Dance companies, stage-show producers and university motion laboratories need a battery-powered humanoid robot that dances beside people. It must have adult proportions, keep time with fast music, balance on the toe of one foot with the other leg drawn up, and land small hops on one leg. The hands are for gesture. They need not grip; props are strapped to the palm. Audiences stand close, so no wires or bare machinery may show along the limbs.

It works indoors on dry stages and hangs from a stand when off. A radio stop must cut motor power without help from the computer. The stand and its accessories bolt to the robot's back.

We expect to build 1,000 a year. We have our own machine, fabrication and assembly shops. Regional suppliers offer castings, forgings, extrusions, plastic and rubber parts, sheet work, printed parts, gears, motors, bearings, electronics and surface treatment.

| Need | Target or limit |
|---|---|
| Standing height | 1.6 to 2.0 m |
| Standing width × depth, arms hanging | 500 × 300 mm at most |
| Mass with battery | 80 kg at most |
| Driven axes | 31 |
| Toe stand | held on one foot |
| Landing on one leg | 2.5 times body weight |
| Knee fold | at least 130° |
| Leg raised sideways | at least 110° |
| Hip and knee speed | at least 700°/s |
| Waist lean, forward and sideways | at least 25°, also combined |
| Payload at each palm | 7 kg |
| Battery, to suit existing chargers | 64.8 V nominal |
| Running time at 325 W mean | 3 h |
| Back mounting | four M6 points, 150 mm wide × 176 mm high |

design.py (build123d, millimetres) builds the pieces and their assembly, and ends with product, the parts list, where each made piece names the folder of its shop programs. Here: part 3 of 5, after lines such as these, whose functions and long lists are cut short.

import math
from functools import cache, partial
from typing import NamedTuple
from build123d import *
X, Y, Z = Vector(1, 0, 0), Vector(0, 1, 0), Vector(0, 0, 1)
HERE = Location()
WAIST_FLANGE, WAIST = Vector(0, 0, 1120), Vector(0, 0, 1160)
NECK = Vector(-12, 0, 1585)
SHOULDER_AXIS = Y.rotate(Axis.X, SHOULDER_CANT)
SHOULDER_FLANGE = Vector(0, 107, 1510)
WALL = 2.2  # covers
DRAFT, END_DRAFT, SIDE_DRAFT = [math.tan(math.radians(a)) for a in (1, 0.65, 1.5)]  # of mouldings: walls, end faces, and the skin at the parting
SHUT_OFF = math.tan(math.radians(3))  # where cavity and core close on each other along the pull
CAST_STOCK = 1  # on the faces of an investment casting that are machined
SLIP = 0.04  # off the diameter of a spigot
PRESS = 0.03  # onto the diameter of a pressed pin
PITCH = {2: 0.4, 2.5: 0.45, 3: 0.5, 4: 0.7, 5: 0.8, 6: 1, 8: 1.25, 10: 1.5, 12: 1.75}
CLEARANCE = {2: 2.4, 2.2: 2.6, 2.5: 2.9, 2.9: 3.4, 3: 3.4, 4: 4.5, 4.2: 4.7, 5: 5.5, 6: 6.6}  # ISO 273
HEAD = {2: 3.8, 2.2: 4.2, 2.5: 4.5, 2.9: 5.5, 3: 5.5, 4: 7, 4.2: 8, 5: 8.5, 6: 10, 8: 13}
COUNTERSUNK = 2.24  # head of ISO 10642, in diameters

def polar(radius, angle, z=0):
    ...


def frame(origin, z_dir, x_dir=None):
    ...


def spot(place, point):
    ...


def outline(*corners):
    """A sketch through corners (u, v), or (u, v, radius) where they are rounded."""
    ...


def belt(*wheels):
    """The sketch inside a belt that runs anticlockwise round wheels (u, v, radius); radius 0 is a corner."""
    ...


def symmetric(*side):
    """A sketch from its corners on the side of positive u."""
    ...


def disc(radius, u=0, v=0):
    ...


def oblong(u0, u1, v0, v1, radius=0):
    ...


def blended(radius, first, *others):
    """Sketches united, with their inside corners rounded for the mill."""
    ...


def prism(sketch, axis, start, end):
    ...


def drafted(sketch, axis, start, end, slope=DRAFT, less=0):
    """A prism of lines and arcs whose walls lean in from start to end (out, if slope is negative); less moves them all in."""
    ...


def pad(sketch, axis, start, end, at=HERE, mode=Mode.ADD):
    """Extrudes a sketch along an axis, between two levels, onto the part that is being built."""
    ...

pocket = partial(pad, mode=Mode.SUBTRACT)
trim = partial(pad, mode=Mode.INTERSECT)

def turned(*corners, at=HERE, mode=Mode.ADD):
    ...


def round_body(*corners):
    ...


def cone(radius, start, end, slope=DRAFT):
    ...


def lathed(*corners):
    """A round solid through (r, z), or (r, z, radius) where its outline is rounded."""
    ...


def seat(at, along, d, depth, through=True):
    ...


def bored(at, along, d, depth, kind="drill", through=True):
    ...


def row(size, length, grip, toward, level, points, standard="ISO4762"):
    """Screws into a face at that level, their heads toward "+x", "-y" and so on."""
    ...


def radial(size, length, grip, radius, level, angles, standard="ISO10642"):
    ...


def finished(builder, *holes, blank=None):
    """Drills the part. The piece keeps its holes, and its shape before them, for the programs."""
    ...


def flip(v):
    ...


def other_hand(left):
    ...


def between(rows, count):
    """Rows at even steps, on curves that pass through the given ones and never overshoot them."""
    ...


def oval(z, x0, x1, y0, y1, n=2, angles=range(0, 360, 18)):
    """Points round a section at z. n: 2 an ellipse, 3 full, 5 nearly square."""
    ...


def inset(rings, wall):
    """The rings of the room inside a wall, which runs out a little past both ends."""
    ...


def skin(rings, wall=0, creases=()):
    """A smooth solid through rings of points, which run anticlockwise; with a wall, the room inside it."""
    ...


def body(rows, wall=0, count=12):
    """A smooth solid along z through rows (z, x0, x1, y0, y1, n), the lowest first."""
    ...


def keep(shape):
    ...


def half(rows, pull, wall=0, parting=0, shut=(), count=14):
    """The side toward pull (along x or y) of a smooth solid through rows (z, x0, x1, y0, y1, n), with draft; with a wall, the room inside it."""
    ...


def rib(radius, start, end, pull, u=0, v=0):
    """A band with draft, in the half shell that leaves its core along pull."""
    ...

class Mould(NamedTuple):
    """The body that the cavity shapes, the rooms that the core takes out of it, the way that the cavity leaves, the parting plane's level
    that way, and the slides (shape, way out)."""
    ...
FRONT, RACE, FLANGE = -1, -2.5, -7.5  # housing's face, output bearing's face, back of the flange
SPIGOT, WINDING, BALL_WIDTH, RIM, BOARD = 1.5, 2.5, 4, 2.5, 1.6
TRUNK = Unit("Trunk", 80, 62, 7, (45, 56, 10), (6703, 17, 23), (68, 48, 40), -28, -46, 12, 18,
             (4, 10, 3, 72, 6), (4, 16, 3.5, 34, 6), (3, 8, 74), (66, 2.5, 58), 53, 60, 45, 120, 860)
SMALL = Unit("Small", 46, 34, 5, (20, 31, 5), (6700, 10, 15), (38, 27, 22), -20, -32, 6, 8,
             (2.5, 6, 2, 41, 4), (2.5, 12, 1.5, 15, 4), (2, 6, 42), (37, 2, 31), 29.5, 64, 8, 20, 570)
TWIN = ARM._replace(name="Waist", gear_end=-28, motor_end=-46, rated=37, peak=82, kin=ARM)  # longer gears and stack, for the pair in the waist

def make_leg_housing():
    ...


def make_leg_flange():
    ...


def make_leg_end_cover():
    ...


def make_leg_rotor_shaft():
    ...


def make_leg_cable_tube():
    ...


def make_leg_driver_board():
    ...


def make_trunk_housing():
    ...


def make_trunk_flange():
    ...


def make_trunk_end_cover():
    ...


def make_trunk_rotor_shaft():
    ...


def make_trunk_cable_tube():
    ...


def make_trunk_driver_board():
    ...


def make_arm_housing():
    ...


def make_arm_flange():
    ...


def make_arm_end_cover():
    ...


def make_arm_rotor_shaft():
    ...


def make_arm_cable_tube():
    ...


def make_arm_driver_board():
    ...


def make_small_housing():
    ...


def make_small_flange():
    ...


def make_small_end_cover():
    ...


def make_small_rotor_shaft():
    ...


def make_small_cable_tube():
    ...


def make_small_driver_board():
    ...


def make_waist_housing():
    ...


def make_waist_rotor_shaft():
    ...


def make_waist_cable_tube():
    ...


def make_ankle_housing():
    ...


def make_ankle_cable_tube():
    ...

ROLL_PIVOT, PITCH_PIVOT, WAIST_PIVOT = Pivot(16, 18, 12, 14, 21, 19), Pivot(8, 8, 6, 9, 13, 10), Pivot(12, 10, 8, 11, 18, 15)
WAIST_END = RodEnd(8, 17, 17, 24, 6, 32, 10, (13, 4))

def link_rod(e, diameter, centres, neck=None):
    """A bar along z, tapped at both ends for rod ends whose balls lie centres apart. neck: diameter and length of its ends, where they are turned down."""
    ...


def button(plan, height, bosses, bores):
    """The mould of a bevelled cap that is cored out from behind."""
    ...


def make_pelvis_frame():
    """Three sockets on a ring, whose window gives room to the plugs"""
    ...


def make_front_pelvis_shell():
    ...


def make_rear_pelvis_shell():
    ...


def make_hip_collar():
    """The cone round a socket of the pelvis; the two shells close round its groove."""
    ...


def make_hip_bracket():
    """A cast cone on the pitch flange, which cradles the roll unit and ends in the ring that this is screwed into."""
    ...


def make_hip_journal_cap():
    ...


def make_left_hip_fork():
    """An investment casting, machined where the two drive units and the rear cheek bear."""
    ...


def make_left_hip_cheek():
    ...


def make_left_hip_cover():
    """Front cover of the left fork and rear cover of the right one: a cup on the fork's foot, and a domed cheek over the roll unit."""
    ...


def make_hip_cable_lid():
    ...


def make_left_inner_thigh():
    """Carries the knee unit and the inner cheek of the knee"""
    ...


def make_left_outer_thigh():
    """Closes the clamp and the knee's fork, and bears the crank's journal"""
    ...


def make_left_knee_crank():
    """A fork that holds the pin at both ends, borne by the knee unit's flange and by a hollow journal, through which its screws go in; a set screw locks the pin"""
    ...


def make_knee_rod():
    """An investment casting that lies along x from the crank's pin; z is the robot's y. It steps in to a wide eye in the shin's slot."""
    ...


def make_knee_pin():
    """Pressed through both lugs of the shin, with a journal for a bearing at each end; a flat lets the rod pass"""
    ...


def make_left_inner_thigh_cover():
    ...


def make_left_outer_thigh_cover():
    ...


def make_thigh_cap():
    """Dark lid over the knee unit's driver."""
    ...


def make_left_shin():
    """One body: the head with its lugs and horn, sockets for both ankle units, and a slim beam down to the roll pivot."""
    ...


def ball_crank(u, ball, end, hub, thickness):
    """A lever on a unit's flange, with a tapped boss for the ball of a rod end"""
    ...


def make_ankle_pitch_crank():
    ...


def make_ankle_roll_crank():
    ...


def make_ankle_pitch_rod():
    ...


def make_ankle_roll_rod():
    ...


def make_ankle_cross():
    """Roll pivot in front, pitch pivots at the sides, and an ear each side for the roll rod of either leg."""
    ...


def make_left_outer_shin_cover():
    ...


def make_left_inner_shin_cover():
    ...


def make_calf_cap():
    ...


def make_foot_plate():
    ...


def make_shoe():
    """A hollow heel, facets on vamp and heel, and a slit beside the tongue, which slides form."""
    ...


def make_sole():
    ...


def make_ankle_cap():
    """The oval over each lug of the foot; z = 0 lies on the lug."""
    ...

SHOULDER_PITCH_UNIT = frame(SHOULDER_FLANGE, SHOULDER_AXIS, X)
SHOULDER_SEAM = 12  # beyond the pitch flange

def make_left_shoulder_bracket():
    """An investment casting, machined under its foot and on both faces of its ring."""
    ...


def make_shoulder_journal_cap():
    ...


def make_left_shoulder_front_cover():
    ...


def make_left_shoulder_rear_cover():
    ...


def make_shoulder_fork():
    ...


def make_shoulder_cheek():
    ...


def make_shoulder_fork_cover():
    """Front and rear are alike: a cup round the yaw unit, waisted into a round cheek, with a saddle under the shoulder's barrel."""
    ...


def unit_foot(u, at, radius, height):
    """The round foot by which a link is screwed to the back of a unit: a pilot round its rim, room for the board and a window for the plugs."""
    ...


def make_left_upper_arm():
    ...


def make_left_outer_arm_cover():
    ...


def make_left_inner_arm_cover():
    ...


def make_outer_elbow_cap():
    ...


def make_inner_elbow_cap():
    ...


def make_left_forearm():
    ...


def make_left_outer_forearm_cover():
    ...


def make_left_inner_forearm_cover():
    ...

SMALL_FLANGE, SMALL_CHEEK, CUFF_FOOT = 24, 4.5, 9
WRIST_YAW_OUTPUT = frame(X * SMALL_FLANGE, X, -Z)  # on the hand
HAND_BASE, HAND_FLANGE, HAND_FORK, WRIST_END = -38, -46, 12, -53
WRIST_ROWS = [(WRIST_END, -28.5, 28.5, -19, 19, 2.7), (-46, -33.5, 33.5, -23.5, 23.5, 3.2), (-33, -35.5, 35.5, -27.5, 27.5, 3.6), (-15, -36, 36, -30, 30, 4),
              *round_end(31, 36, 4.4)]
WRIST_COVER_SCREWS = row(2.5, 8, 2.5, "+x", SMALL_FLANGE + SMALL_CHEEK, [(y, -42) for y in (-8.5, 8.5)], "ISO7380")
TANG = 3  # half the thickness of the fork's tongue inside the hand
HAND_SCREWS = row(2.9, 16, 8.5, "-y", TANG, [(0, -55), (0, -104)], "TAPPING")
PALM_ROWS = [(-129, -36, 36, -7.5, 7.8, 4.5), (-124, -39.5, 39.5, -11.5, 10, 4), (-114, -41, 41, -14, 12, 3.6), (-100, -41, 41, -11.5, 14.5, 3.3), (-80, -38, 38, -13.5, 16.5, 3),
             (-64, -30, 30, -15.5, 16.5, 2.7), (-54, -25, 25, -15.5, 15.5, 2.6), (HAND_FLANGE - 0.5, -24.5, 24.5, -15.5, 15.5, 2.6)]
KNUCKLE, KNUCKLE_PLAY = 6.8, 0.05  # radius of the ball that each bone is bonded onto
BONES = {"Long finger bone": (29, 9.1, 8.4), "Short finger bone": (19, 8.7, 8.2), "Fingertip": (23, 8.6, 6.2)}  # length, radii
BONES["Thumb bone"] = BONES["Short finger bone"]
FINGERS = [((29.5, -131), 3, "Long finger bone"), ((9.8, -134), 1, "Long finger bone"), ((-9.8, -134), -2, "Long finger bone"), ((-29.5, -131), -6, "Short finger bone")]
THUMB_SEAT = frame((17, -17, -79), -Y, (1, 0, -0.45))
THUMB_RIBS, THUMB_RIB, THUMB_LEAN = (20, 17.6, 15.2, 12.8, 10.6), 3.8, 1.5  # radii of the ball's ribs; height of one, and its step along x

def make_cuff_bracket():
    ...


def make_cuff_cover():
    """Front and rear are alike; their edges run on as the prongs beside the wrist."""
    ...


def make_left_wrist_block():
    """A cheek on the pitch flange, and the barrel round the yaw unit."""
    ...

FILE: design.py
def make_hand_fork():
    side = SMALL_FLANGE + SMALL_CHEEK
    with BuildPart() as part:
        pad(oblong(-side, side, -HAND_FORK, HAND_FORK), "z", HAND_FLANGE, HAND_BASE)
        pad(belt((-HAND_FORK, HAND_BASE, 0), (HAND_FORK, HAND_BASE, 0), (0, 0, HAND_FORK)), "x", SMALL_FLANGE, side)
        pad(blended(5.5, oblong(-TANG, TANG, -110, HAND_BASE), oblong(-HAND_FORK, HAND_FORK, HAND_FLANGE, HAND_BASE)), "x", -14, 14)
    return finished(part, SMALL.output_holes(WRIST_YAW_OUTPUT, SMALL_CHEEK), HAND_SCREWS.clear(start=2 * TANG), WRIST_COVER_SCREWS.tapped(),
                    WRIST_COVER_SCREWS.at(Rot(0, 0, 180)).tapped())


def make_wrist_cover():
    """Front and rear are alike: a domed teardrop on the yaw axis, which runs into the cup that the hand stands in."""
    gap = frame((0, 0, 0), X, Z) * lathed((0, -2), (36.5, -2), (36, 26, 3), (0, 26)) & drafted(symmetric((32.5, -45), (32.5, 13), (13, 32.5)), "x", -2, 30)
    room = half(WRIST_ROWS, X, 2, shut=["high"], count=20).cut(*WRIST_COVER_SCREWS.bosses())
    return Mould(half(WRIST_ROWS, X, count=20).cut(*WRIST_COVER_SCREWS.wells()), [room, gap], X).piece()


def hand_shell(s):
    """The back (1) or the palm (-1) of the passive hand, with half of each knuckle."""
    def knuckles(r):
        return [frame((x, 0, z), -Z, Y * -s) * lathed((0, -12), (r, -12), (r, r, r), (0, r)) for (x, z), _, _ in FINGERS]

    outside, room = half(PALM_ROWS, Y * s).fuse(*knuckles(KNUCKLE)), half(PALM_ROWS, Y * s, 2, shut=["low"]).fuse(*knuckles(KNUCKLE - 2))
    if s > 0:
        return Mould(outside, [room.cut(*HAND_SCREWS.sockets())], Y).piece()
    outside = outside.fuse(THUMB_SEAT * cone(THUMB_RIBS[0] + 0.3, 0, -19, -0.1)).cut(*HAND_SCREWS.wells(2 * TANG))
    room = room.fuse(THUMB_SEAT * cone(THUMB_RIBS[0] - 1.6, -2, -19, -0.1)).cut(*HAND_SCREWS.bosses(2 * TANG))
    return Mould(outside, [room], -Y).piece()


def make_hand_back():
    return hand_shell(1)


@cache
def make_left_palm():
    return hand_shell(-1)


def thumb_knuckle():
    return Vector(THUMB_LEAN * (len(THUMB_RIBS) - 1), 0, THUMB_RIB * len(THUMB_RIBS) + 3.6)


def make_thumb_ball():
    """The ribbed ball of the thumb, which ends in its knuckle."""
    x, _, top = thumb_knuckle()

    def stem(r):
        return Pos(x, 0) * lathed((0, -1), (r + top * END_DRAFT, -1), (r - r * END_DRAFT + 0.01, top + r, r - 0.05), (0, top + r))

    ribs = [Pos(k * THUMB_LEAN, 0) * lathed((0, -1), (r + 0.1 * (k + 1), -1), (r, (k + 1) * THUMB_RIB, 2.6), (0, (k + 1) * THUMB_RIB)) for k, r in enumerate(THUMB_RIBS)]
    rooms = [Pos(k * THUMB_LEAN, 0) * cone(r - 2.4, -2, (k + 1) * THUMB_RIB - 2.2) for k, r in enumerate(THUMB_RIBS)]
    return Mould(stem(KNUCKLE).fuse(*ribs), [stem(KNUCKLE - 2).fuse(*rooms)], Z, 0).piece()


def bone_room(depth, end):
    """The socket for the knuckle before, and the cored hollow behind it."""
    r, flare = KNUCKLE + KNUCKLE_PLAY, math.radians(20)
    return lathed((0, -1), (r / math.cos(flare) + math.tan(flare), -1), (r * math.tan(math.pi / 4 - flare / 2), r, r), (0, r)).fuse(lathed((0, 0), (5.6, 0), (end, depth, end - 0.5), (0, depth)))


def finger_bone(length, root, end):
    shoulder = length - 2.2
    outside = lathed((0, -1), (root, -1), (end, shoulder, 1.4), (KNUCKLE, shoulder), (KNUCKLE, length + KNUCKLE, KNUCKLE), (0, length + KNUCKLE))
    return Mould(outside, [bone_room(length + KNUCKLE - 2.2, 4.7)], Z, 0).piece()


def make_long_finger_bone():
    return finger_bone(*BONES["Long finger bone"])


def make_short_finger_bone():
    return finger_bone(*BONES["Short finger bone"])


def make_fingertip():
    length, root, end = BONES["Fingertip"]
    return Mould(lathed((0, -1), (root, -1), (root - 0.3, 10, 40), (end, length, end - 0.5), (0, length)), [bone_room(length - 2.2, 4.2)], Z, 0).piece()


# ---------------------------------------------------------------- waist, round its cross; its x points to the rear
WAIST_PLACE = Pos(WAIST) * Rot(0, 0, 180)
WAIST_DRIVE = Vector(23, 34.5, 61)
WAIST_UNIT = frame(WAIST_DRIVE, X, Z)
WAIST_CRANK_AT = frame(WAIST_DRIVE, X, Y.rotate(Axis.X, -10))
WAIST_CRANK, WAIST_ARM = 30, 18  # crank radius; half the cross
WAIST_BALL = Vector(WAIST_CRANK, 0, 8.5 + WAIST_END.width / 2)  # on the crank
POST_BALL = Vector(WAIST_ARM + 9.6 + WAIST_END.width / 2, 36, -22)
WAIST_ROD = (spot(WAIST_CRANK_AT, WAIST_BALL) - POST_BALL).length
WAIST_LUG, WAIST_THROAT = (WAIST_ARM + 0.6, WAIST_ARM + 9.6), 26
DECK, DECK_PLATE, DECK_TIE = 101, 8, -10
DECK_SCREWS = row(5, 12, 2.5, "+z", DECK, [(x, y) for x in (-16, 6) for y in (-10, 10)])
DECK_DOWEL, DECK_DOWELS = 6, [Vector(-5, y, DECK) for y in (-20, 20)]
WAIST_COVER_SCREWS = row(3, 8, 2.5, "-x", -24, [(0, 40), (0, 82)])
SKIRT_ROWS, SKIRT_EDGE = [(-14, -44.5, 0, -43, 43, 3.2), (-8, -47, 0, -45, 45, 3.5), (4, -49, 0, -46.5, 46.5, 3.8), (26, -50, 0, -48, 48, 4)], 8
SKIRT_SCREWS = row(3, 8, 2.5, "-x", -13, [(s * sum(WAIST_LUG) / 2, 19.5) for s in (1, -1)])


def make_waist_post():
    """An investment casting on the yaw flange; bears the cross fore and aft, and the lower balls of both links."""
    base = WAIST_FLANGE.Z - WAIST.Z
    inner, outer = WAIST_LUG
    as_cast = (inner - CAST_STOCK, outer + CAST_STOCK)
    with BuildPart() as part:
        pad(outline((as_cast[1], -23), (as_cast[1], 23), (-outer, 23, 20), (-outer, -23, 20)), "z", base - CAST_STOCK, base + 9)
        pad(belt((-8, base, 0), (8, base, 0), (0, 0, 13)), "x", -outer, -as_cast[0])  # drawn in at its foot for the skirt
        pad(symmetric((23, base), (POST_BALL.Y + 7, POST_BALL.Z - 5, 5), (POST_BALL.Y + 7, POST_BALL.Z + 7, 6), (13, POST_BALL.Z + 7, 5.5), (13, 0)), "x", *as_cast)
        pad(disc(13), "x", *as_cast)
        casting = part.part
        trim(oblong(-40, outer, base, 20), "y", -50, 50)
        pocket(oblong(-inner, inner, base + 9, 20), "y", -50, 50)
        pocket(oblong(-6.5, 6.5, base + 9.5, -12, 5.5), "x", 15, 30)  # cable way
    lugs = [seat(X * (s * outer), X * -s, WAIST_PIVOT.bush, 9) for s in (1, -1)]
    balls = [bored((outer, s * POST_BALL.Y, POST_BALL.Z), -X, WAIST_END.size, 9, "tap") for s in (1, -1)]
    return finished(part, TRUNK.output_holes(Pos(0, 0, base), 9), *lugs, *balls, blank=casting)


def make_waist_cross():
    with BuildPart() as part:
        pad(symmetric((9, -WAIST_ARM), (WAIST_ARM, -9), (WAIST_ARM, 9), (9, WAIST_ARM)), "z", -9, 9)
    return finished(part, *[bored(v * WAIST_ARM, -v, WAIST_PIVOT.thread, 2 * WAIST_ARM, "tap") for v in (X, Y)])


def make_waist_base():
    """An investment casting that holds both waist units side by side, on a spine that ends in the pitch lugs."""
    y, z = WAIST_DRIVE.Y, WAIST_DRIVE.Z
    back, face = WAIST_DRIVE.X + TWIN.shoulder, WAIST_DRIVE.X + FRONT
    with BuildPart() as part:
        pad(oblong(-WAIST_LUG[1], WAIST_LUG[1], WAIST_THROAT, DECK + CAST_STOCK), "x", -24, face + CAST_STOCK)
        pad(belt((-y, z, 33), (-WAIST_LUG[1], WAIST_THROAT, 0), (WAIST_LUG[1], WAIST_THROAT, 0), (y, z, 33), (WAIST_LUG[1], DECK, 0), (-WAIST_LUG[1], DECK, 0)),
            "x", back - CAST_STOCK, face + CAST_STOCK)
        for s in (1, -1):
            pad(belt((0, 0, 13), (13, 30, 0), (-13, 30, 0)), "y", s * (WAIST_LUG[0] - CAST_STOCK), s * WAIST_LUG[1])
            pocket(disc(TWIN.outside / 2 + 0.5, s * y, z), "x", -30, back - CAST_STOCK)
            pocket(disc(TWIN.nose / 2 - 1.5 * CAST_STOCK, s * y, z), "x", 0, 30)
        casting = part.part
        trim(oblong(-30, face, -20, DECK), "y", -70, 70)
        pocket(oblong(-WAIST_LUG[0], WAIST_LUG[0], -20, WAIST_THROAT), "x", -20, 20)
        for s in (1, -1):
            pocket(disc(TWIN.outside / 2 + 0.5, s * y, z), "x", -30, back)
            pocket(oblong(s * y, s * 70, 20, DECK), "x", -30, back)
    lugs = [seat(Y * (s * WAIST_LUG[1]), Y * -s, WAIST_PIVOT.bush, 9) for s in (1, -1)]
    return finished(part, TWIN.mount_holes(WAIST_UNIT), TWIN.mount_holes(Pos(0, -2 * y) * WAIST_UNIT), *lugs, DECK_SCREWS.tapped(),
                    WAIST_COVER_SCREWS.tapped(), SKIRT_SCREWS.tapped(), *[seat(p, -Z, DECK_DOWEL - PRESS, 13.5) for p in DECK_DOWELS], blank=casting)


def make_waist_crank():
    return ball_crank(TWIN, WAIST_BALL, WAIST_END, 16, 7.5)


def make_waist_link():
    return link_rod(WAIST_END, 12, WAIST_ROD)


def make_waist_cover():
    """Dark hood over the drivers of both waist units, open toward the deck for the cables."""
    y, z, r = WAIST_DRIVE.Y, WAIST_DRIVE.Z, TWIN.outside / 2 + 0.5

    def hood(more):
        shape = drafted(belt((-y, z, r + more), (y, z, r + more)), "x", -22, -54 - more, END_DRAFT)
        return shape.fillet(12 + more, shape.edges().group_by(Axis.X)[0])

    cables = drafted(oblong(y + 2, y + 20, z + 15, DECK), "x", -22, -48)
    return Mould(hood(2).cut(*WAIST_COVER_SCREWS.wells()), [hood(0).cut(*WAIST_COVER_SCREWS.bosses(-1)), cables], -X, 24).piece()


def make_waist_skirt():
    """Closes the cross in front and at the sides, under the hood."""
    room = half(SKIRT_ROWS, -X, WALL, -SKIRT_EDGE).cut(*SKIRT_SCREWS.bosses())
    return Mould(half(SKIRT_ROWS, -X, 0, -SKIRT_EDGE).cut(*SKIRT_SCREWS.wells()), [room], -X, -SKIRT_EDGE).piece()


# ---------------------------------------------------------------- torso, in the robot's own heights
BAY, FRAME_PLATE = 44, 8  # half the battery bay, fore and aft
DECK_TOP = WAIST.Z + DECK + DECK_PLATE
YOKE = (1534, 1542)
BATTERY = (-43.5, 43.5, -80, 80, DECK_TOP, DECK_TOP + 166)
RING_EDGE = [spot(SHOULDER_PITCH_UNIT, (0, y, FRONT - TRUNK.plate / 2)) for y in (-24, 24)]
DECK_EDGE = [(y, DECK_TOP - DECK_PLATE / 2) for y in (-55, 0, 55)]
CATCH = 74  # the windows' edges that hold the pack
DOCK, DOCK_AT = (BATTERY[2] - 8.5, BATTERY[2] - 0.5), 1415
DOCK_EDGE = [(sum(DOCK) / 2, DOCK_AT + k) for k in (-8, 8)]
DOCK_SCREWS = row(2.5, 8, 3, "-y", DOCK[0], [(x, DOCK_AT) for x in (-16, 16)])
YOKE_EDGE = [(y, sum(YOKE) / 2) for y in (-30, 30)]
CHEST_SCREWS = row(4.2, 13, 3, "-x", BAY + FRAME_PLATE, [(s * y, z) for s in (1, -1) for y, z in ((60, 1285), (72, 1448))], "TAPPING")
BACK_SCREWS = row(6, 10, 3, "-x", -BAY - FRAME_PLATE, [(y, z) for y in (-75, 75) for z in (1320, 1496)])
COMPUTER_AT, POWER_BOARD_AT, STANDOFF = 1360, 1365, 6
COMPUTER_SCREWS = row(3, 8, 3, "+x", BAY + FRAME_PLATE, [(y, COMPUTER_AT + z) for y in (-45, 45) for z in (-56, 56)])
POWER_BOARD, POWER_HOLES = (124, 96), [(y, z) for y in (-56, 56) for z in (-42, 42)]
POWER_SCREWS = row(3, 12, STANDOFF + BOARD, "-x", -BAY - FRAME_PLATE, [(y, POWER_BOARD_AT + z) for y, z in POWER_HOLES])
FANS = [(-30, 1490), (30, 1490)]
FAN_SCREWS = row(3, 16, 10, "-x", -BAY - FRAME_PLATE, [(y + k, z + k) for y, z in FANS for k in (-20, 20)])
SPEAKER_AT, IMU_AT, RECEIVER_AT = (28, 1480), (-20, 1480), (-64, 1480)
SPEAKER_SCREWS = row(3, 8, 3, "+x", BAY + FRAME_PLATE, [(SPEAKER_AT[0], SPEAKER_AT[1] + k) for k in (-25, 25)])
IMU_SCREWS, RECEIVER_SCREWS = [row(3, 8, 3, "+x", BAY + FRAME_PLATE, [(y + k, z) for k in (-17, 17)]) for y, z in (IMU_AT, RECEIVER_AT)]
SPINE_CLIP = Vector(-BAY - FRAME_PLATE - 3.9, 0, 1274)
CLIP_SCREWS = row(3, 8, 1.5, "-x", -BAY - FRAME_PLATE, [(y, SPINE_CLIP.Z) for y in (-10, 10)])
PORT_X, MODULE_X = 65, 60
CABLE_WINDOW, CABLE_LANES = (1436, 1454), {"right arm": -42, "neck": -27, "buses": -8, "computer": 10, "stop": 22, "left arm": 42}
# On top of the computer: plug, y, width
COMPUTER_PORTS = {"camera": ("U.FL", -44, 0), "inertial unit": ("JST GH 4", -30, 6.2), "buses": ("JST PH 10", CABLE_LANES["buses"], 21.8),
                  "computer": ("JST XH 2", CABLE_LANES["computer"], 7.3), "speaker": ("JST PH 2", 38, 5.8)}
BATTERY_SCREWS = row(3, 8, 3, "+y", BATTERY[3], [(x, z) for x in (-32, 32) for z in (BATTERY[4] + 12, BATTERY[5] - 12)])
# z, breast, the crease beside it (x, y), the front edge of the flank (x, y), back
TORSO_ROWS = [
    (1182, 78, 72, 36, 50, 52, -62), (1225, 88, 79, 55, 48, 74, -82), (1245, 91, 81, 63, 47, 84, -88), (1265, 93, 83, 66, 46, 89, -93),
    (1330, 98, 86, 71, 46, 95, -99), (1390, 101, 84, 83, 46, 106, -104), (1440, 100, 73, 105, 44, 121, -105), (1472, 97, 54, 126, 36, 133, -103),
    (1510, 90, 50, 121, 32, 129, -97), (1545, 73, 41, 110, 22, 118, -84), (1561, 54, 20, 98, 8, 105, -73), (1572, 40, 18, 62, 3, 70, -67),
    (1583, 36, 19, 38, 3, 50, -67), (1599, 34, 19, 34, 3, 45, -65.5),
]
TORSO_WALL = 2.5


def frame_screws(side, points):
    return row(4, 12, 3.5, "+x" if side > 0 else "-x", side * BAY, points)


def ring_edge(side):
    return [(side * p.Y, p.Z) for p in RING_EDGE]


def frame_plate(side, windows):
    start, end = side * BAY, side * (BAY + FRAME_PLATE)
    pad(symmetric((72, DECK_TOP - DECK_PLATE - 1, 4), (82, 1320, 20), (92, 1400, 30), (121, 1474, 6), (98.5, 1537, 6), (40, YOKE[1] + 2)), "x", start, end)
    for window in windows:
        pocket(window, "x", start, end)
    return frame_screws(side, DECK_EDGE + YOKE_EDGE + DOCK_EDGE + ring_edge(1) + ring_edge(-1)).clear(4.5)


def make_front_plate():
    with BuildPart() as part:
        holes = frame_plate(1, [oblong(-36, 36, 1290, 1425, 10), oblong(-56, 16, 1436, 1458, 7), oblong(-70, 8, 1502, 1524, 8), oblong(56, 84, 1468, 1520, 8),
                                *[oblong(s * 54, s * CATCH, 1320, 1420, 8) for s in (1, -1)]])
    return finished(part, holes, CHEST_SCREWS.clear(5), *[s.tapped(FRAME_PLATE) for s in (COMPUTER_SCREWS, SPEAKER_SCREWS, IMU_SCREWS, RECEIVER_SCREWS)])


def make_rear_plate():
    with BuildPart() as part:
        holes = frame_plate(-1, [oblong(-46, 46, 1280, 1420, 10), oblong(-56, 56, *CABLE_WINDOW, 8), oblong(-120, -78, 1362, 1394, 9),
                                 oblong(56, CATCH, 1340, 1400, 8), *[disc(22, *fan) for fan in FANS]])
    access = CHEST_SCREWS.holes("drill", 2 * (BAY + FRAME_PLATE), 10, FRAME_PLATE, True)
    return finished(part, holes, access, *[s.tapped(FRAME_PLATE) for s in (BACK_SCREWS, POWER_SCREWS, FAN_SCREWS, CLIP_SCREWS)])


def make_deck():
    """The floor of the battery bay."""
    with BuildPart() as part:
        pad(oblong(-BAY, BAY, -76, 76, 6), "z", DECK_TOP - DECK_PLATE, DECK_TOP)
        for s in (1, -1):
            pocket(oblong(-26, 26, s * 34, s * 68, 8), "z", DECK_TOP - DECK_PLATE, DECK_TOP)
        pocket(oblong(DECK_TIE - 6.5, DECK_TIE + 6.5, -85, -60), "z", DECK_TOP - 3.5, DECK_TOP)  # a cable tie lies here, under the battery
    dowels = [seat(spot(WAIST_PLACE, p), Z, DECK_DOWEL + SLIP, DECK_PLATE) for p in DECK_DOWELS]
    return finished(part, DECK_SCREWS.at(WAIST_PLACE).clear(5.5), *dowels, *[frame_screws(s, DECK_EDGE).tapped() for s in (1, -1)])


def plug_outline(more=0):
    """XT90"""
    return oblong(-10.5 - more, 10.5 + more, DOCK_AT - 5 - more, DOCK_AT + 5 + more, 2 + more)


def make_battery_dock():
    """Stops the pack, holds its end down, and carries the plug that it slides onto."""
    with BuildPart() as part:
        pad(oblong(-BAY, BAY, DOCK_AT - 14, BATTERY[5] + 5), "y", *DOCK)
        pad(oblong(-BAY, BAY, BATTERY[5] + 0.2, BATTERY[5] + 5), "y", DOCK[1], DOCK[1] + 5)
        pocket(plug_outline(0.2), "y", *DOCK)
    return finished(part, DOCK_SCREWS.tapped(8), *[frame_screws(s, DOCK_EDGE).tapped() for s in (1, -1)])


def dock_plug():
    with BuildPart() as part:
        pad(plug_outline(), "y", DOCK[0], BATTERY[2] + 10)
        pad(oblong(-20, 20, DOCK_AT - 7, DOCK_AT + 7, 4), "y", DOCK[0] - 3, DOCK[0])
    return finished(part, DOCK_SCREWS.clear())


def make_shoulder_ring():
    with BuildPart() as part:
        pad(symmetric((22, -41, 8), (BAY, -29), (BAY, 29), (22, 41, 8)), "z", TRUNK.shoulder, FRONT)
    edges = [frame_screws(s, ring_edge(1)).at(SHOULDER_PITCH_UNIT.inverse()).tapped() for s in (1, -1)]
    return finished(part, TRUNK.mount_holes(HERE), *edges)


POWER_BOARD_PLACE = frame((-BAY - FRAME_PLATE - STANDOFF, 0, POWER_BOARD_AT), -X, -Y)


def make_power_board():
    with BuildPart() as part:
        pad(oblong(-POWER_BOARD[0] / 2, POWER_BOARD[0] / 2, -POWER_BOARD[1] / 2, POWER_BOARD[1] / 2), "z", 0, BOARD)
        for hole in POWER_HOLES:
            pocket(disc(1.6, *hole), "z", 0, BOARD)
    return finished(part)


def battery():
    """Ribs guide it in the bay, and a catch on either side drops into a window of the frame; its socket is in the right end."""
    x0, x1, y0, y1, z0, z1 = BATTERY
    with BuildPart() as part:
        pad(oblong(x0, x1, z0, z1, 5), "y", y0, y1)
        for z in (z0 + 30, z1 - 12):
            pad(oblong(0.15 - BAY, BAY - 0.15, z, z + 6), "y", y0 + 4, y1)
        pad(symmetric((x1 - 1, CATCH - 12), (BAY + 0.8, CATCH - 2), (BAY + 0.8, CATCH - 0.1)), "z", 1350, 1390)  # sprung bolts that the strap draws in
        pocket(plug_outline(0.2), "y", y0, y0 + 11)
    return finished(part, BATTERY_SCREWS.tapped())


def computer():
    face = BAY + FRAME_PLATE
    with BuildPart() as part:
        pad(oblong(-52, 52, COMPUTER_AT - 61, COMPUTER_AT + 61, 4), "x", face, face + 3)
        pad(oblong(-52, 52, COMPUTER_AT - 50, COMPUTER_AT + 50, 4), "x", face, face + 30)
        for k in range(-5, 6):
            pocket(oblong(9 * k - 3, 9 * k + 3, COMPUTER_AT - 60, COMPUTER_AT + 60), "x", face + 22, face + 31)
        for _, y, width in COMPUTER_PORTS.values():
            if width:
                pocket(oblong(PORT_X - 3, PORT_X + 3, y - width / 2 - 0.2, y + width / 2 + 0.2), "z", COMPUTER_AT + 45, COMPUTER_AT + 50)
    return finished(part, COMPUTER_SCREWS.clear())


def cable_clip():
    face, z = -BAY - FRAME_PLATE, SPINE_CLIP.Z
    with BuildPart() as part:
        pad(oblong(face - 1.5, face, -14, 14), "z", z - 4, z + 4)
        pad(belt((face, -5.4, 0), (face, 5.4, 0), (SPINE_CLIP.X, 0, 5.4)), "z", z - 4, z + 4)
        pocket(belt((face + 1, -3.9, 0), (face + 1, 3.9, 0), (SPINE_CLIP.X, 0, 3.9)), "z", z - 4, z + 4)
    return finished(part, CLIP_SCREWS.clear())


def fan():
    with BuildPart() as part:
        pad(oblong(-25, 25, -25, 25, 4), "z", 0, 10)
        pocket(disc(23.5), "z", 0, 10)
        pad(disc(11), "z", 0, 9)
        for angle in (0, 60, 120):
            pad(oblong(-24, 24, -1.5, 1.5), "z", 0, 2, at=Rot(0, 0, angle))
    return finished(part, *[bored((x, y, 0), Z, 3.4, 10) for x in (-20, 20) for y in (-20, 20)])


def speaker():
    face, (y, z) = BAY + FRAME_PLATE, SPEAKER_AT
    with BuildPart() as part:
        pad(belt((y, z - 25, 5), (y, z, 21), (y, z + 25, 5), (y, z, 21)), "x", face, face + 3)
        turned((0, 0), (20, 0), (20, 16), (18, 16), (6, 11), (0, 12), at=frame((face, y, z), X))
    return finished(part, SPEAKER_SCREWS.clear())


def flanged_module(at, screws):
    face, (y, z) = BAY + FRAME_PLATE, at
    with BuildPart() as part:
        pad(oblong(y - 21, y + 21, z - 12, z + 12, 3), "x", face, face + 3)
        pad(oblong(y - 12, y + 12, z - 12, z + 12), "x", face, face + 14)
        pocket(oblong(MODULE_X - 2.4, MODULE_X + 2.4, y - 4.1, y + 4.1), "z", z - 12, z - 7)
    return finished(part, screws.clear())


def torso_ring(z, breast, crease_x, crease_y, flank_x, flank_y, back):
    fall, widest = breast - crease_x, flank_y + 3 * DRAFT * flank_x
    scoop = 1.5 if z < 1455 else -0.3
    side = [(breast, 0), (breast - 0.09 * fall, 0.36 * crease_y), (breast - 0.4 * fall, 0.7 * crease_y), (crease_x, crease_y),
            ((crease_x + flank_x) / 2 - scoop / 2, (crease_y + flank_y) / 2 - scoop), (flank_x, flank_y),
            *[(back * u, widest * v) for u, v in ((0, 1), (0.22, 0.982), (0.48, 0.94), (0.8, 0.74), (0.955, 0.38), (1, 0))]]
    return [Vector(x, y, z) for x, y in side] + [Vector(x, -y, z) for x, y in side[-2:0:-1]]


def torso_body(wall=0):
    return skin([torso_ring(*r) for r in between(TORSO_ROWS, 32)], wall, creases=(3, 5, 6, 16, 17, 19))


def bay_outline(more=0):
    x, low, top = BATTERY[1] + 1.75 * more, BATTERY[4] - more, BATTERY[5] + more
    return symmetric((0, low - x * SHUT_OFF), (x, low, 5), (x, top, 5), (0, top + x * SHUT_OFF))


def torso_shell(side, bosses, openings):
    """The chest (1) or the back (-1): what the cavity shapes, less what the core does."""
    shoulders = [SHOULDER_PITCH_UNIT, frame(flip(SHOULDER_FLANGE), flip(SHOULDER_AXIS), X)]

    def shoulder_faces(z):
        return [s * prism(symmetric((0, z), (90, z - 90 * DRAFT), (90, 80)), "y", -90, 90) for s in shoulders]

    bay = prism(bay_outline(0.8), "y", 70, 200)
    collar = prism(belt((NECK.X - 8.5, 0, 43), (0, -43.6, 0), (NECK.X, 0, 43), (0, 43.6, 0)) if side < 0 else disc(43, NECK.X), "z", 1555, 1700)
    neckline = prism(outline((160, 1556), (38, 1566, 50), (-22, 1612), (-22, 1700), (160, 1700)), "y", -200, 200)
    lip = [Pos(-0.8, 0, -TORSO_WALL) * neckline] if side > 0 else []
    hem = prism(outline((-160, 1100), (69, 1100), (64, 1215, 30), (54, 1250, 12), (-160, 1250 + 214 * SHUT_OFF)), "y", -200, 200)
    ends = prism(outline((-120, 1180), (120, 1183), (120, 1602), (-120, 1596)), "y", -200, 200)
    outside = (torso_body() & ends).cut(*shoulder_faces(SHOULDER_SEAM - 0.5), neckline if side > 0 else hem, *openings)
    room = torso_body(TORSO_WALL).cut(*shoulder_faces(SHOULDER_SEAM - 2.5), *bosses, *lip)
    rooms = [room, *[s * prism(disc(39), "z", 0, 20) for s in shoulders], collar, hem if side > 0 else neckline, bay]
    return Mould(outside, rooms, X * side).piece()


def make_chest():
    boss = round_body((1.65, 0), (3.6, 0), (3.6 + 40 * DRAFT, 70), (1.65 - 40 * DRAFT, 70), (1.65, 10))
    return torso_shell(1, [mouth * Rot(180, 0, 0) * boss for mouth in CHEST_SCREWS.mouths], [])


def make_back():
    floor, shank, head = BACK_SCREWS.grip, CLEARANCE[6] / 2, HEAD[6] / 2 + 0.3
    boss = round_body((0, 0), (head + 2, 0), (head + 2 + 70 * DRAFT, 70), (0, 70))
    well = round_body((0, -1), (shank, -1), (shank, floor), (head, floor), (head + 70 * DRAFT, 70), (0, 70))
    vents = [prism(outline((-120, z - 0.5), (-70, z + 0.5), (-70, z + 3.5), (-120, z + 4.5)), "y", -52, 52) for z in range(1470, 1515, 9)]
    return torso_shell(-1, [mouth * boss for mouth in BACK_SCREWS.mouths], [mouth * well for mouth in BACK_SCREWS.mouths] + vents)


def make_battery_cover():
    """The pack's end, flush with the flank: a recess for the strap, the button and four lights."""
    y, z0, z1 = BATTERY[3:]
    plan, recess = bay_outline(), oblong(-9, 9, z0 + 30, z1 - 22, 5)
    lamps = [disc(4, -20, z1 - 26), *[disc(1.6, -32, z1 - 26 - 7 * k) for k in range(4)]]
    outside = (torso_body() & drafted(plan, "y", y - 1, 150, END_DRAFT)).cut(drafted(recess, "y", y + 6, 150, -END_DRAFT), *BATTERY_SCREWS.wells(),
                                                                             *[drafted(lamp, "y", y + 20, 150, -END_DRAFT) for lamp in lamps])
    room = (torso_body(TORSO_WALL) & drafted(plan, "y", y - 2, 150, END_DRAFT, 2)).cut(drafted(recess, "y", y + 4, 150, -END_DRAFT, -2), *BATTERY_SCREWS.bosses(-1))
    return Mould(outside, [room], Y, y).piece()


# ---------------------------------------------------------------- neck and head, round the neck's pitch axis
NECK_PITCH_UNIT = frame(Y * SMALL_FLANGE, Y, -Z)
NECK_PITCH_OUTPUT = frame(Y * SMALL_FLANGE, Y, Z)
NECK_SEAM, NECK_FOOT = 49, 32.5
HEAD_FLANGE = NECK_SEAM - SMALL.back
NECK_YAW_UNIT = Pos(0, 0, HEAD_FLANGE)
NECK_SCREWS = SMALL.rear_screws(9, 16).at(NECK_YAW_UNIT)
NECK_COVER_SCREWS = radial(3, 8, 3.7, NECK_FOOT, NECK_SEAM - 5.5, (-70, 70))

NECK_ROWS = [(-15, -38, 38, -38, 38, 2), (-8, -41, 41, -41, 41, 2), (2, -42, 42, -42, 42, 2), (16, -39.5, 39.5, -39.5, 39.5, 2), (33, -35.8, 35.8, -36.3, 36.3, 2),
             (NECK_SEAM - 0.5, -37, 37, -37, 37, 2)]
NAPE_ROWS = [(NECK_SEAM + 0.5, -37, 37, -37, 37, 2), (72, -39, 40, -38, 38, 2), (95, -48, 42, -44, 44, 2), (118, -60, 42, -54, 54, 2.1), (140, -66, 42, -59, 59, 2.1)]
HEAD_ROWS = [
    (52, 58, 78, -9, 9, 2), (57, 40, 84, -22, 22, 2), (70, 14, 87, -39, 39, 2), (88, -14, 89, -52, 52, 2.1), (110, -44, 90, -60, 60, 2.2), (135, -67, 90, -66, 66, 2.3),
    (160, -76, 90, -68.5, 68.5, 2.3), (185, -73, 86, -66, 66, 2.2), (208, -59, 72, -54, 54, 2.1), (225, -36, 49, -35, 35, 2), (233, -14, 26, -16, 16, 2), (235, 0, 12, -5, 5, 2),
]
EYE, EAR = Vector(74, 30, 151), Vector(5, 65, 144)  # the lenses are 60 apart
TEMPLE, CROWN = Vector(2, 0, 158), Vector(42, 0, 210)  # on the seam of the face
EYELID, EYE_SPLAY, EAR_RIM = 80, 20, 1.5
LENS_FRONT = 76  # close behind the eye's window
# The face in relief: y, z, half width, reach below and above, height
FEATURES = [
    (0, 117, 8, 6.5, 19, 14), (10, 113, 5.5, 4, 6, 4.5), (0, 146, 7, 14, 14, 1),  # nose: tip, wings, bridge
    (26, 152, 18, 13, 11, -7), (30, 151, 11, 6, 6, 3.5), (30, 171, 18, 6, 10, 1), (36, 116, 20, 26, 18, 5),  # sockets, lids, brows, cheeks
    (0, 96, 15, 3, 5, 4), (0, 87.5, 13, 4.5, 3, 4), (0, 91.5, 19, 2, 2, -1.6), (0, 78, 13, 4, 4, -1.2), (0, 65, 15, 8, 7, 1.5),  # lips and chin
]
FACE_ANGLES = [0, 3.5, 7, 11, 15, 20, 25, 31, 38, 46, 56, 68, 83, 100, 119, 139, 160]
CARRIER_SIDE, CARRIER_EAR = 50, 62
FACE_PULL, SKULL_PULL = X.rotate(Axis.Y, 23), X.rotate(Axis.Y, -140)  # the ways that the cavities leave
FACE_SCREWS, SKULL_SCREWS = [[row(3, 8, EAR.Y - CARRIER_EAR, toward, s * CARRIER_EAR, [(x, EAR.Z + 4)], "ISO10642") for s, toward in ((1, "+y"), (-1, "-y"))] for x in (11, -6)]
NAPE_SCREWS = row(2.9, 13, SMALL_CHEEK, "+z", HEAD_FLANGE, [(0, -30), (0, 30)], "TAPPING")
CAMERA_SCREWS = row(2.5, 8, 3, "+x", 16, [(s * (CARRIER_SIDE - 3.5), EYE.Z + 5) for s in (1, -1)])


def make_neck_yoke():
    """Ties the frame's plates together at the top, and holds the neck pitch unit."""
    low, top = YOKE[0] - NECK.Z, YOKE[1] - NECK.Z
    with BuildPart() as part:
        pad(oblong(-BAY - NECK.X, BAY - NECK.X, -38, 38, 4), "z", low, top)
        pocket(oblong(-14, 38, -24, 6, 8), "z", low, top)
        pad(blended(6.5, oblong(-16, 16, low, top), oblong(-7.5, 7.5, top, 0), disc(24)), "y", SMALL_FLANGE + SMALL.shoulder - 3, SMALL_FLANGE + FRONT)
        pocket(oblong(-30, 30, -SMALL.outside / 2 - 0.5, 30), "y", 0, SMALL_FLANGE + SMALL.shoulder)
    return finished(part, SMALL.mount_holes(NECK_PITCH_UNIT), *[frame_screws(s, YOKE_EDGE).at(Pos(-NECK)).tapped() for s in (1, -1)])


def make_neck_link():
    with BuildPart() as part:
        pilot = unit_foot(SMALL, NECK_YAW_UNIT, NECK_FOOT, 9)
        cheek = belt((0, 0, 13), (9, NECK_SEAM - 9, 0), (-9, NECK_SEAM - 9, 0))
        pad(blended(2.7, cheek, oblong(-12.1, 12.1, NECK_SEAM - 9, NECK_SEAM - 8)), "y", SMALL_FLANGE, SMALL_FLANGE + SMALL_CHEEK)
        pocket(oblong(-3, 3, 20, 36, 2.9), "y", 20, 40)  # cable way
    return finished(part, pilot, NECK_SCREWS.clear(end=RIM), SMALL.output_holes(NECK_PITCH_OUTPUT, SMALL_CHEEK), NECK_COVER_SCREWS.tapped(),
                    NECK_COVER_SCREWS.at(Rot(0, 0, 180)).tapped())


def make_neck_cover():
    """Front and rear are alike: a throat that swells into a ball in the collar."""
    room = half(NECK_ROWS, X, 2).cut(rib(NECK_FOOT, NECK_SEAM - 9, NECK_SEAM + 2, X))
    return Mould(half(NECK_ROWS, X), [room], X).piece(NECK_COVER_SCREWS.countersunk(0.6))


def make_head_carrier():
    """A U on the yaw flange, for the camera and the shells"""
    base, top = HEAD_FLANGE + SMALL_CHEEK, EYE.Z + 10
    with BuildPart() as part:
        pad(symmetric((36, HEAD_FLANGE, 2), (CARRIER_SIDE, 128, 10), (CARRIER_EAR, EAR.Z - 1), (CARRIER_EAR, EAR.Z + 9), (CARRIER_SIDE, top), (CARRIER_SIDE - 7, top),
                      (CARRIER_SIDE - 7, 128, 10), (33.5, 102, 6), (33.5, base)), "x", -16, 16)
    return finished(part, SMALL.output_holes(NECK_YAW_UNIT, SMALL_CHEEK), NAPE_SCREWS.clear(), CAMERA_SCREWS.tapped(), *[s.tapped() for s in FACE_SCREWS + SKULL_SCREWS])


def stereo_camera():
    with BuildPart() as part:
        pad(oblong(-CARRIER_SIDE, CARRIER_SIDE, EYE.Z - 13, EYE.Z + 13, 3), "x", 16, 19)
        pad(oblong(-42, 42, EYE.Z - 13, EYE.Z + 13, 3), "x", 16, 44)
        for s in (1, -1):
            turned((0, 44), (7, 44), (7, LENS_FRONT, 4), (0, LENS_FRONT), at=frame((0, s * EYE.Y, EYE.Z), X))
    return finished(part, CAMERA_SCREWS.clear())


def relief(y, z):
    return sum(high * math.exp(-((y - side) / wide) ** 2 - ((z - level) / (above if z > level else below)) ** 2)
               for centre, level, wide, below, above, high in FEATURES for side in {centre, -centre})


def head_body(wall=0):
    angles = [180, *[360 - a for a in FACE_ANGLES[:0:-1]], *FACE_ANGLES]
    rings = [oval(*r, angles) for r in between(HEAD_ROWS, 72)]
    rings = inset(rings, wall)[1:-1] if wall else rings
    for ring in (rings[0], rings[-1]):
        ring[:] = [Vector(p.X, p.Y, ring[0].Z) for p in ring]
    return skin([[p + X * relief(p.Y, p.Z) * (min(a, 360 - a) < 70) for p, a in zip(ring, angles)] for ring in rings])


def ear_outline(more=0):
    return belt((EAR.X, EAR.Z - 2, 19 + more), (EAR.X, EAR.Z + 2, 20 + more))


def eye_window(side, more=0):
    corners = [(-14 - 2 * more, -1.5, 0.6), (0, -7 - more, 16), (15 + 2 * more, 1.5, 0.6), (-2, 8.5 + more, 12)]
    lid = Plane(Vector(EYELID, side * EYE.Y, EYE.Z) - FACE_PULL * 12, polar(1, 90 + side * EYE_SPLAY), polar(1, side * EYE_SPLAY))
    return Solid.extrude(lid * outline(*[(side * y, z, r) for y, z, r in corners]), FACE_PULL * 18)


def before_face_seam(gap):
    return prism(outline((130, 30), (130, 244 - gap), (CROWN.X + gap, CROWN.Z, 70), (TEMPLE.X + gap, TEMPLE.Z), (2.6 + gap, 124), (22 + gap, 84, 40),
                         (47 + gap, 56), (47 + gap, 30)), "y", -105, 105)


def head_skin():
    return head_body().fuse(body(NAPE_ROWS)).fuse(prism(ear_outline(3), "y", -EAR.Y - EAR_RIM, EAR.Y + EAR_RIM))


def head_room():
    return head_body(2.4).fuse(body(NAPE_ROWS, WALL))


def ear_slide(s, *mouths):
    """Forms the seat of an ear disc, and the countersunk holes under it."""
    head, shank, top = COUNTERSUNK * 1.5 + 0.1, CLEARANCE[3] / 2, EAR.Y - CARRIER_EAR
    pins = [m * round_body((0, -1), (shank, -1), (shank, top - head + shank), (head, top), (head, top + 1), (0, top + 1)) for m in mouths]
    return prism(ear_outline(0.2), "y", s * EAR.Y, s * 110).fuse(prism(ear_outline(4), "y", s * (EAR.Y + EAR_RIM), s * 110), *pins), Y * s


def head_shell(pull, rim, screws, *openings):
    sides = frame((EAR.X, 0, EAR.Z), pull, Y) * drafted(oblong(-CARRIER_EAR, CARRIER_EAR, -200, 200), "z", -30, 200, END_DRAFT, -0.6)
    slides = [ear_slide(s, *one.mouths) for s, one in zip((1, -1), screws)]
    return Mould(head_skin(), [head_room() & sides, *openings], pull, EAR.dot(pull) + rim, slides).piece()


def make_face():
    return head_shell(FACE_PULL, -20, FACE_SCREWS, prism(oblong(-110, 125, 35, 240), "y", -102, 102).cut(before_face_seam(0.3)), eye_window(1), eye_window(-1))


def make_skull():
    return head_shell(SKULL_PULL, -10, SKULL_SCREWS, before_face_seam(-0.3).fuse(prism(oblong(-90, 20, 60, EAR.Z - 3.8), "y", -90, 90)))


def make_nape():
    """The cavity leaves it downward, and slides form its share of the ear discs' seats."""
    top, foot = EAR.Z - 4.2, NECK_SEAM + 3
    webs = [drafted(oblong(-0.6, 0.6, s * 32, s * 60), "z", HEAD_FLANGE - 1, NECK_SEAM, -END_DRAFT) for s in (1, -1)]
    room = head_room() & drafted(oblong(-120, 120, -CARRIER_EAR, CARRIER_EAR), "z", top + 2, foot, END_DRAFT)
    outside = head_skin().cut(cone(NAPE_ROWS[0][2] - WALL - 0.3, NECK_SEAM - 1, foot))
    return Mould(outside, [room.cut(*NAPE_SCREWS.sockets(40), *webs), before_face_seam(-0.3)], -Z, -top, [ear_slide(1), ear_slide(-1)]).piece()


def make_ear_disc():
    return button(Pos(-EAR.X, -EAR.Z) * ear_outline(), 4.5, [cone(11, -2, 4, -DRAFT)], [cone(9.5, -1, 4.5 - WALL)]).piece()


@cache
def make_left_eye():
    """A smoked window in front of the lens."""
    with BuildPart() as part:
        with Locations((EYE.X - 22, EYE.Y - 7, EYE.Z)):
            Sphere(30, rotation=(0, 0, 180))
            Sphere(27, rotation=(0, 0, 180), mode=Mode.SUBTRACT)
        keep(eye_window(1, -0.05))
    return finished(part)


# ---------------------------------------------------------------- sockets of the boards
RATED_VOLTS, FULL_VOLTS = 64.8, 75.6
CHAIN_AMPS = {"Leg": 20, "Trunk": 1.5, "Arm": 1.2, "Small": 0.5}
# J1, J2, J3 of a driver: family, the way that it faces, bearing and distance of its pins. J2 leads into the cable tube.
SOCKETS = {
    "Leg": [("XT60", "out", 0, 13.5), ("XT60", "in", 90, 42), ("XH", "out", 180, 13)],
    "Trunk": [("XH", "top", 0, 20), ("XH", "in", 180, 24)],
    "Arm": [("XH", "top", 0, 14), ("XH", "in", 180, 20.5)],
    "Small": [("PH", "top", 0, 12), ("PH", "in", 180, 15)],
}
BUS_SOCKETS = [(20, 13), (13, 33)]  # J4 and J5 of a leg driver take CAN; they lie beside J1 and J2, and face as these do
# Of the power board, from J1 on: kind, place, bus
POWER_SOCKETS = {
    "battery": ("XT90", (26.5, 10), None), "left leg": ("XT60 outlet", (-12, -32), "LL"), "right leg": ("XT60 outlet", (12, -32), "RL"),
    "waist": ("XH top", (38, -38), "TR"), "left arm": ("XH top", (-42, 41), "LA"), "right arm": ("XH top", (42, 41), "RA"),
    "neck": ("PH top", (27, 41), "TR"), "buses": ("PH 10", (8, 41), None), "computer": ("XH 2", (-10, 41), None), "stop": ("PH 3", (-22, 41), None),
    "left fan": ("PH 2", (-33, 28), None), "right fan": ("PH 2", (48, 28), None),
    "left leg bus": ("PH 2 side", (-25, -41), "LL"), "right leg bus": ("PH 2 side", (25, -41), "RL"),
}


# ---------------------------------------------------------------- pieces of the right side
def make_right_hip_fork():
    return other_hand(make_left_hip_fork())


def make_right_hip_cheek():
    return other_hand(make_left_hip_cheek())


def make_right_hip_cover():
    return other_hand(make_left_hip_cover())


def make_right_inner_thigh():
    return other_hand(make_left_inner_thigh())


def make_right_outer_thigh():
    return other_hand(make_left_outer_thigh())


def make_right_knee_crank():
    return other_hand(make_left_knee_crank())


def make_right_inner_thigh_cover():
    return other_hand(make_left_inner_thigh_cover())


def make_right_outer_thigh_cover():
    return other_hand(make_left_outer_thigh_cover())


def make_right_shin():
    return other_hand(make_left_shin())


def make_right_outer_shin_cover():
    return other_hand(make_left_outer_shin_cover())


def make_right_inner_shin_cover():
    return other_hand(make_left_inner_shin_cover())


def make_right_shoulder_bracket():
    return other_hand(make_left_shoulder_bracket())


def make_right_shoulder_front_cover():
    return other_hand(make_left_shoulder_front_cover())


def make_right_shoulder_rear_cover():
    return other_hand(make_left_shoulder_rear_cover())


def make_right_upper_arm():
    return other_hand(make_left_upper_arm())


def make_right_outer_arm_cover():
    return other_hand(make_left_outer_arm_cover())


def make_right_inner_arm_cover():
    return other_hand(make_left_inner_arm_cover())


def make_right_forearm():
    return other_hand(make_left_forearm())


def make_right_outer_forearm_cover():
    return other_hand(make_left_outer_forearm_cover())


def make_right_inner_forearm_cover():
    return other_hand(make_left_inner_forearm_cover())


def make_right_wrist_block():
    return other_hand(make_left_wrist_block())


def make_right_palm():
    return other_hand(make_left_palm())


def make_right_eye():
    return other_hand(make_left_eye())


# ---------------------------------------------------------------- list of pieces
SILVER, PEARL, DARK, BRIGHT, BLACK = "#c9c9d2 paint", "#d6ccd4 paint", "#26272d paint", "aluminium", "#1c1c20 aluminium"
ALUMINIUM, STEEL = "aluminium 7075-T6", "alloy steel 42CrMo4"  # the steel is bought quenched and tempered
PIECES = {}


def made(material, finish, *makers):
    for maker in makers:
        folder = maker.__name__.removeprefix("make_")
        PIECES[folder.replace("_", " ").capitalize()] = maker, {"folder": folder, "material": material, "finish": finish}


def bought(name, maker, sold_as, grams=None, material="steel", finish="steel", **more):
    PIECES[name] = maker, {"bought": sold_as, **({"material": material, "finish": finish, "grams": grams} if grams else {}), **more}


def female_threads(holes):
    return [{"male": False, "d": h.d, "pitch": PITCH[h.d], "from": list(h.at), "to": list(h.at + h.along * h.depth)} for h in holes]


made(ALUMINIUM, BLACK, make_leg_housing, make_trunk_housing, make_arm_housing, make_small_housing, make_waist_housing, make_ankle_housing, make_leg_end_cover,
     make_trunk_end_cover, make_arm_end_cover, make_small_end_cover, make_hip_journal_cap, make_shoulder_journal_cap, make_pelvis_frame, make_deck, make_left_upper_arm,
     make_right_upper_arm, make_left_forearm, make_right_forearm)
made(ALUMINIUM, BRIGHT, make_left_hip_cheek, make_right_hip_cheek, make_left_inner_thigh, make_right_inner_thigh, make_left_outer_thigh,
     make_right_outer_thigh, make_shoulder_fork, make_shoulder_cheek, make_cuff_bracket, make_hand_fork,
     make_left_wrist_block, make_right_wrist_block,
     make_shoulder_ring, make_front_plate, make_rear_plate, make_battery_dock, make_neck_yoke, make_neck_link, make_head_carrier, make_foot_plate)
made(STEEL, "blackened steel", make_leg_flange, make_trunk_flange, make_arm_flange, make_small_flange, make_hip_bracket, make_left_hip_fork,
     make_right_hip_fork, make_left_knee_crank, make_right_knee_crank, make_ankle_pitch_crank, make_ankle_roll_crank, make_waist_crank, make_waist_post,
     make_waist_base, make_left_shoulder_bracket, make_right_shoulder_bracket, make_knee_rod, make_ankle_cross, make_waist_cross, make_knee_pin)
made(STEEL, "zinc steel", make_ankle_pitch_rod, make_ankle_roll_rod, make_waist_link)
made("aluminium 5052-H32", SILVER, make_hip_cable_lid)
made(STEEL, "steel", make_leg_rotor_shaft, make_trunk_rotor_shaft, make_arm_rotor_shaft, make_small_rotor_shaft, make_waist_rotor_shaft)
made("stainless steel 304", "stainless steel", make_leg_cable_tube, make_trunk_cable_tube, make_arm_cable_tube, make_small_cable_tube, make_waist_cable_tube,
     make_ankle_cable_tube)
made("FR4", "black plastic", make_leg_driver_board, make_trunk_driver_board, make_arm_driver_board, make_small_driver_board, make_power_board)
made("PC-ABS", SILVER, make_chest, make_back, make_battery_cover, make_neck_cover, make_front_pelvis_shell, make_rear_pelvis_shell, make_left_hip_cover,
     make_right_hip_cover, make_left_inner_thigh_cover, make_right_inner_thigh_cover, make_left_outer_thigh_cover, make_right_outer_thigh_cover,
     make_left_inner_shin_cover, make_right_inner_shin_cover, make_left_outer_shin_cover, make_right_outer_shin_cover, make_shoe,
     make_left_shoulder_front_cover, make_right_shoulder_front_cover, make_left_shoulder_rear_cover, make_right_shoulder_rear_cover,
     make_shoulder_fork_cover, make_left_outer_arm_cover, make_right_outer_arm_cover, make_left_inner_arm_cover, make_right_inner_arm_cover,
     make_left_outer_forearm_cover, make_right_outer_forearm_cover, make_left_inner_forearm_cover, make_right_inner_forearm_cover, make_cuff_cover,
     make_wrist_cover, make_fingertip, make_ankle_cap, make_outer_elbow_cap, make_nape)
made(ALUMINIUM, SILVER, make_hip_collar, make_left_shin, make_right_shin)
made("PC-ABS", PEARL, make_face, make_skull)
made("PC-ABS", "#4d4f58 paint", make_left_palm, make_right_palm)
made("PC-ABS", DARK, make_waist_cover, make_waist_skirt, make_hand_back, make_thumb_ball, make_long_finger_bone, make_short_finger_bone,
     make_thigh_cap, make_calf_cap, make_inner_elbow_cap, make_ear_disc)
PIECES["Thumb bone"] = make_short_finger_bone, PIECES["Short finger bone"][1] | {"finish": SILVER}
made("resin", "#15151a plastic", make_left_eye, make_right_eye)
made("rubber NR", "black rubber", make_sole)

# The output bearing's type, and grams of: output bearing, gear set, stator, rotor, rotor bearing
CATALOGUE = [("RB5013", 270, 480, 520, 110, 5.4), ("two CRBT455A side by side", 54, 215, 235, 45, 4), ("two CRBT305A side by side", 38, 110, 110, 23, 3),
             ("CRBT205A", 13, 40, 40, 9, 1.8), ("two CRBT305A side by side", 38, 125, 135, 30, 3), ("two CRBT205A side by side", 26, 50, 40, 9, 1.8)]
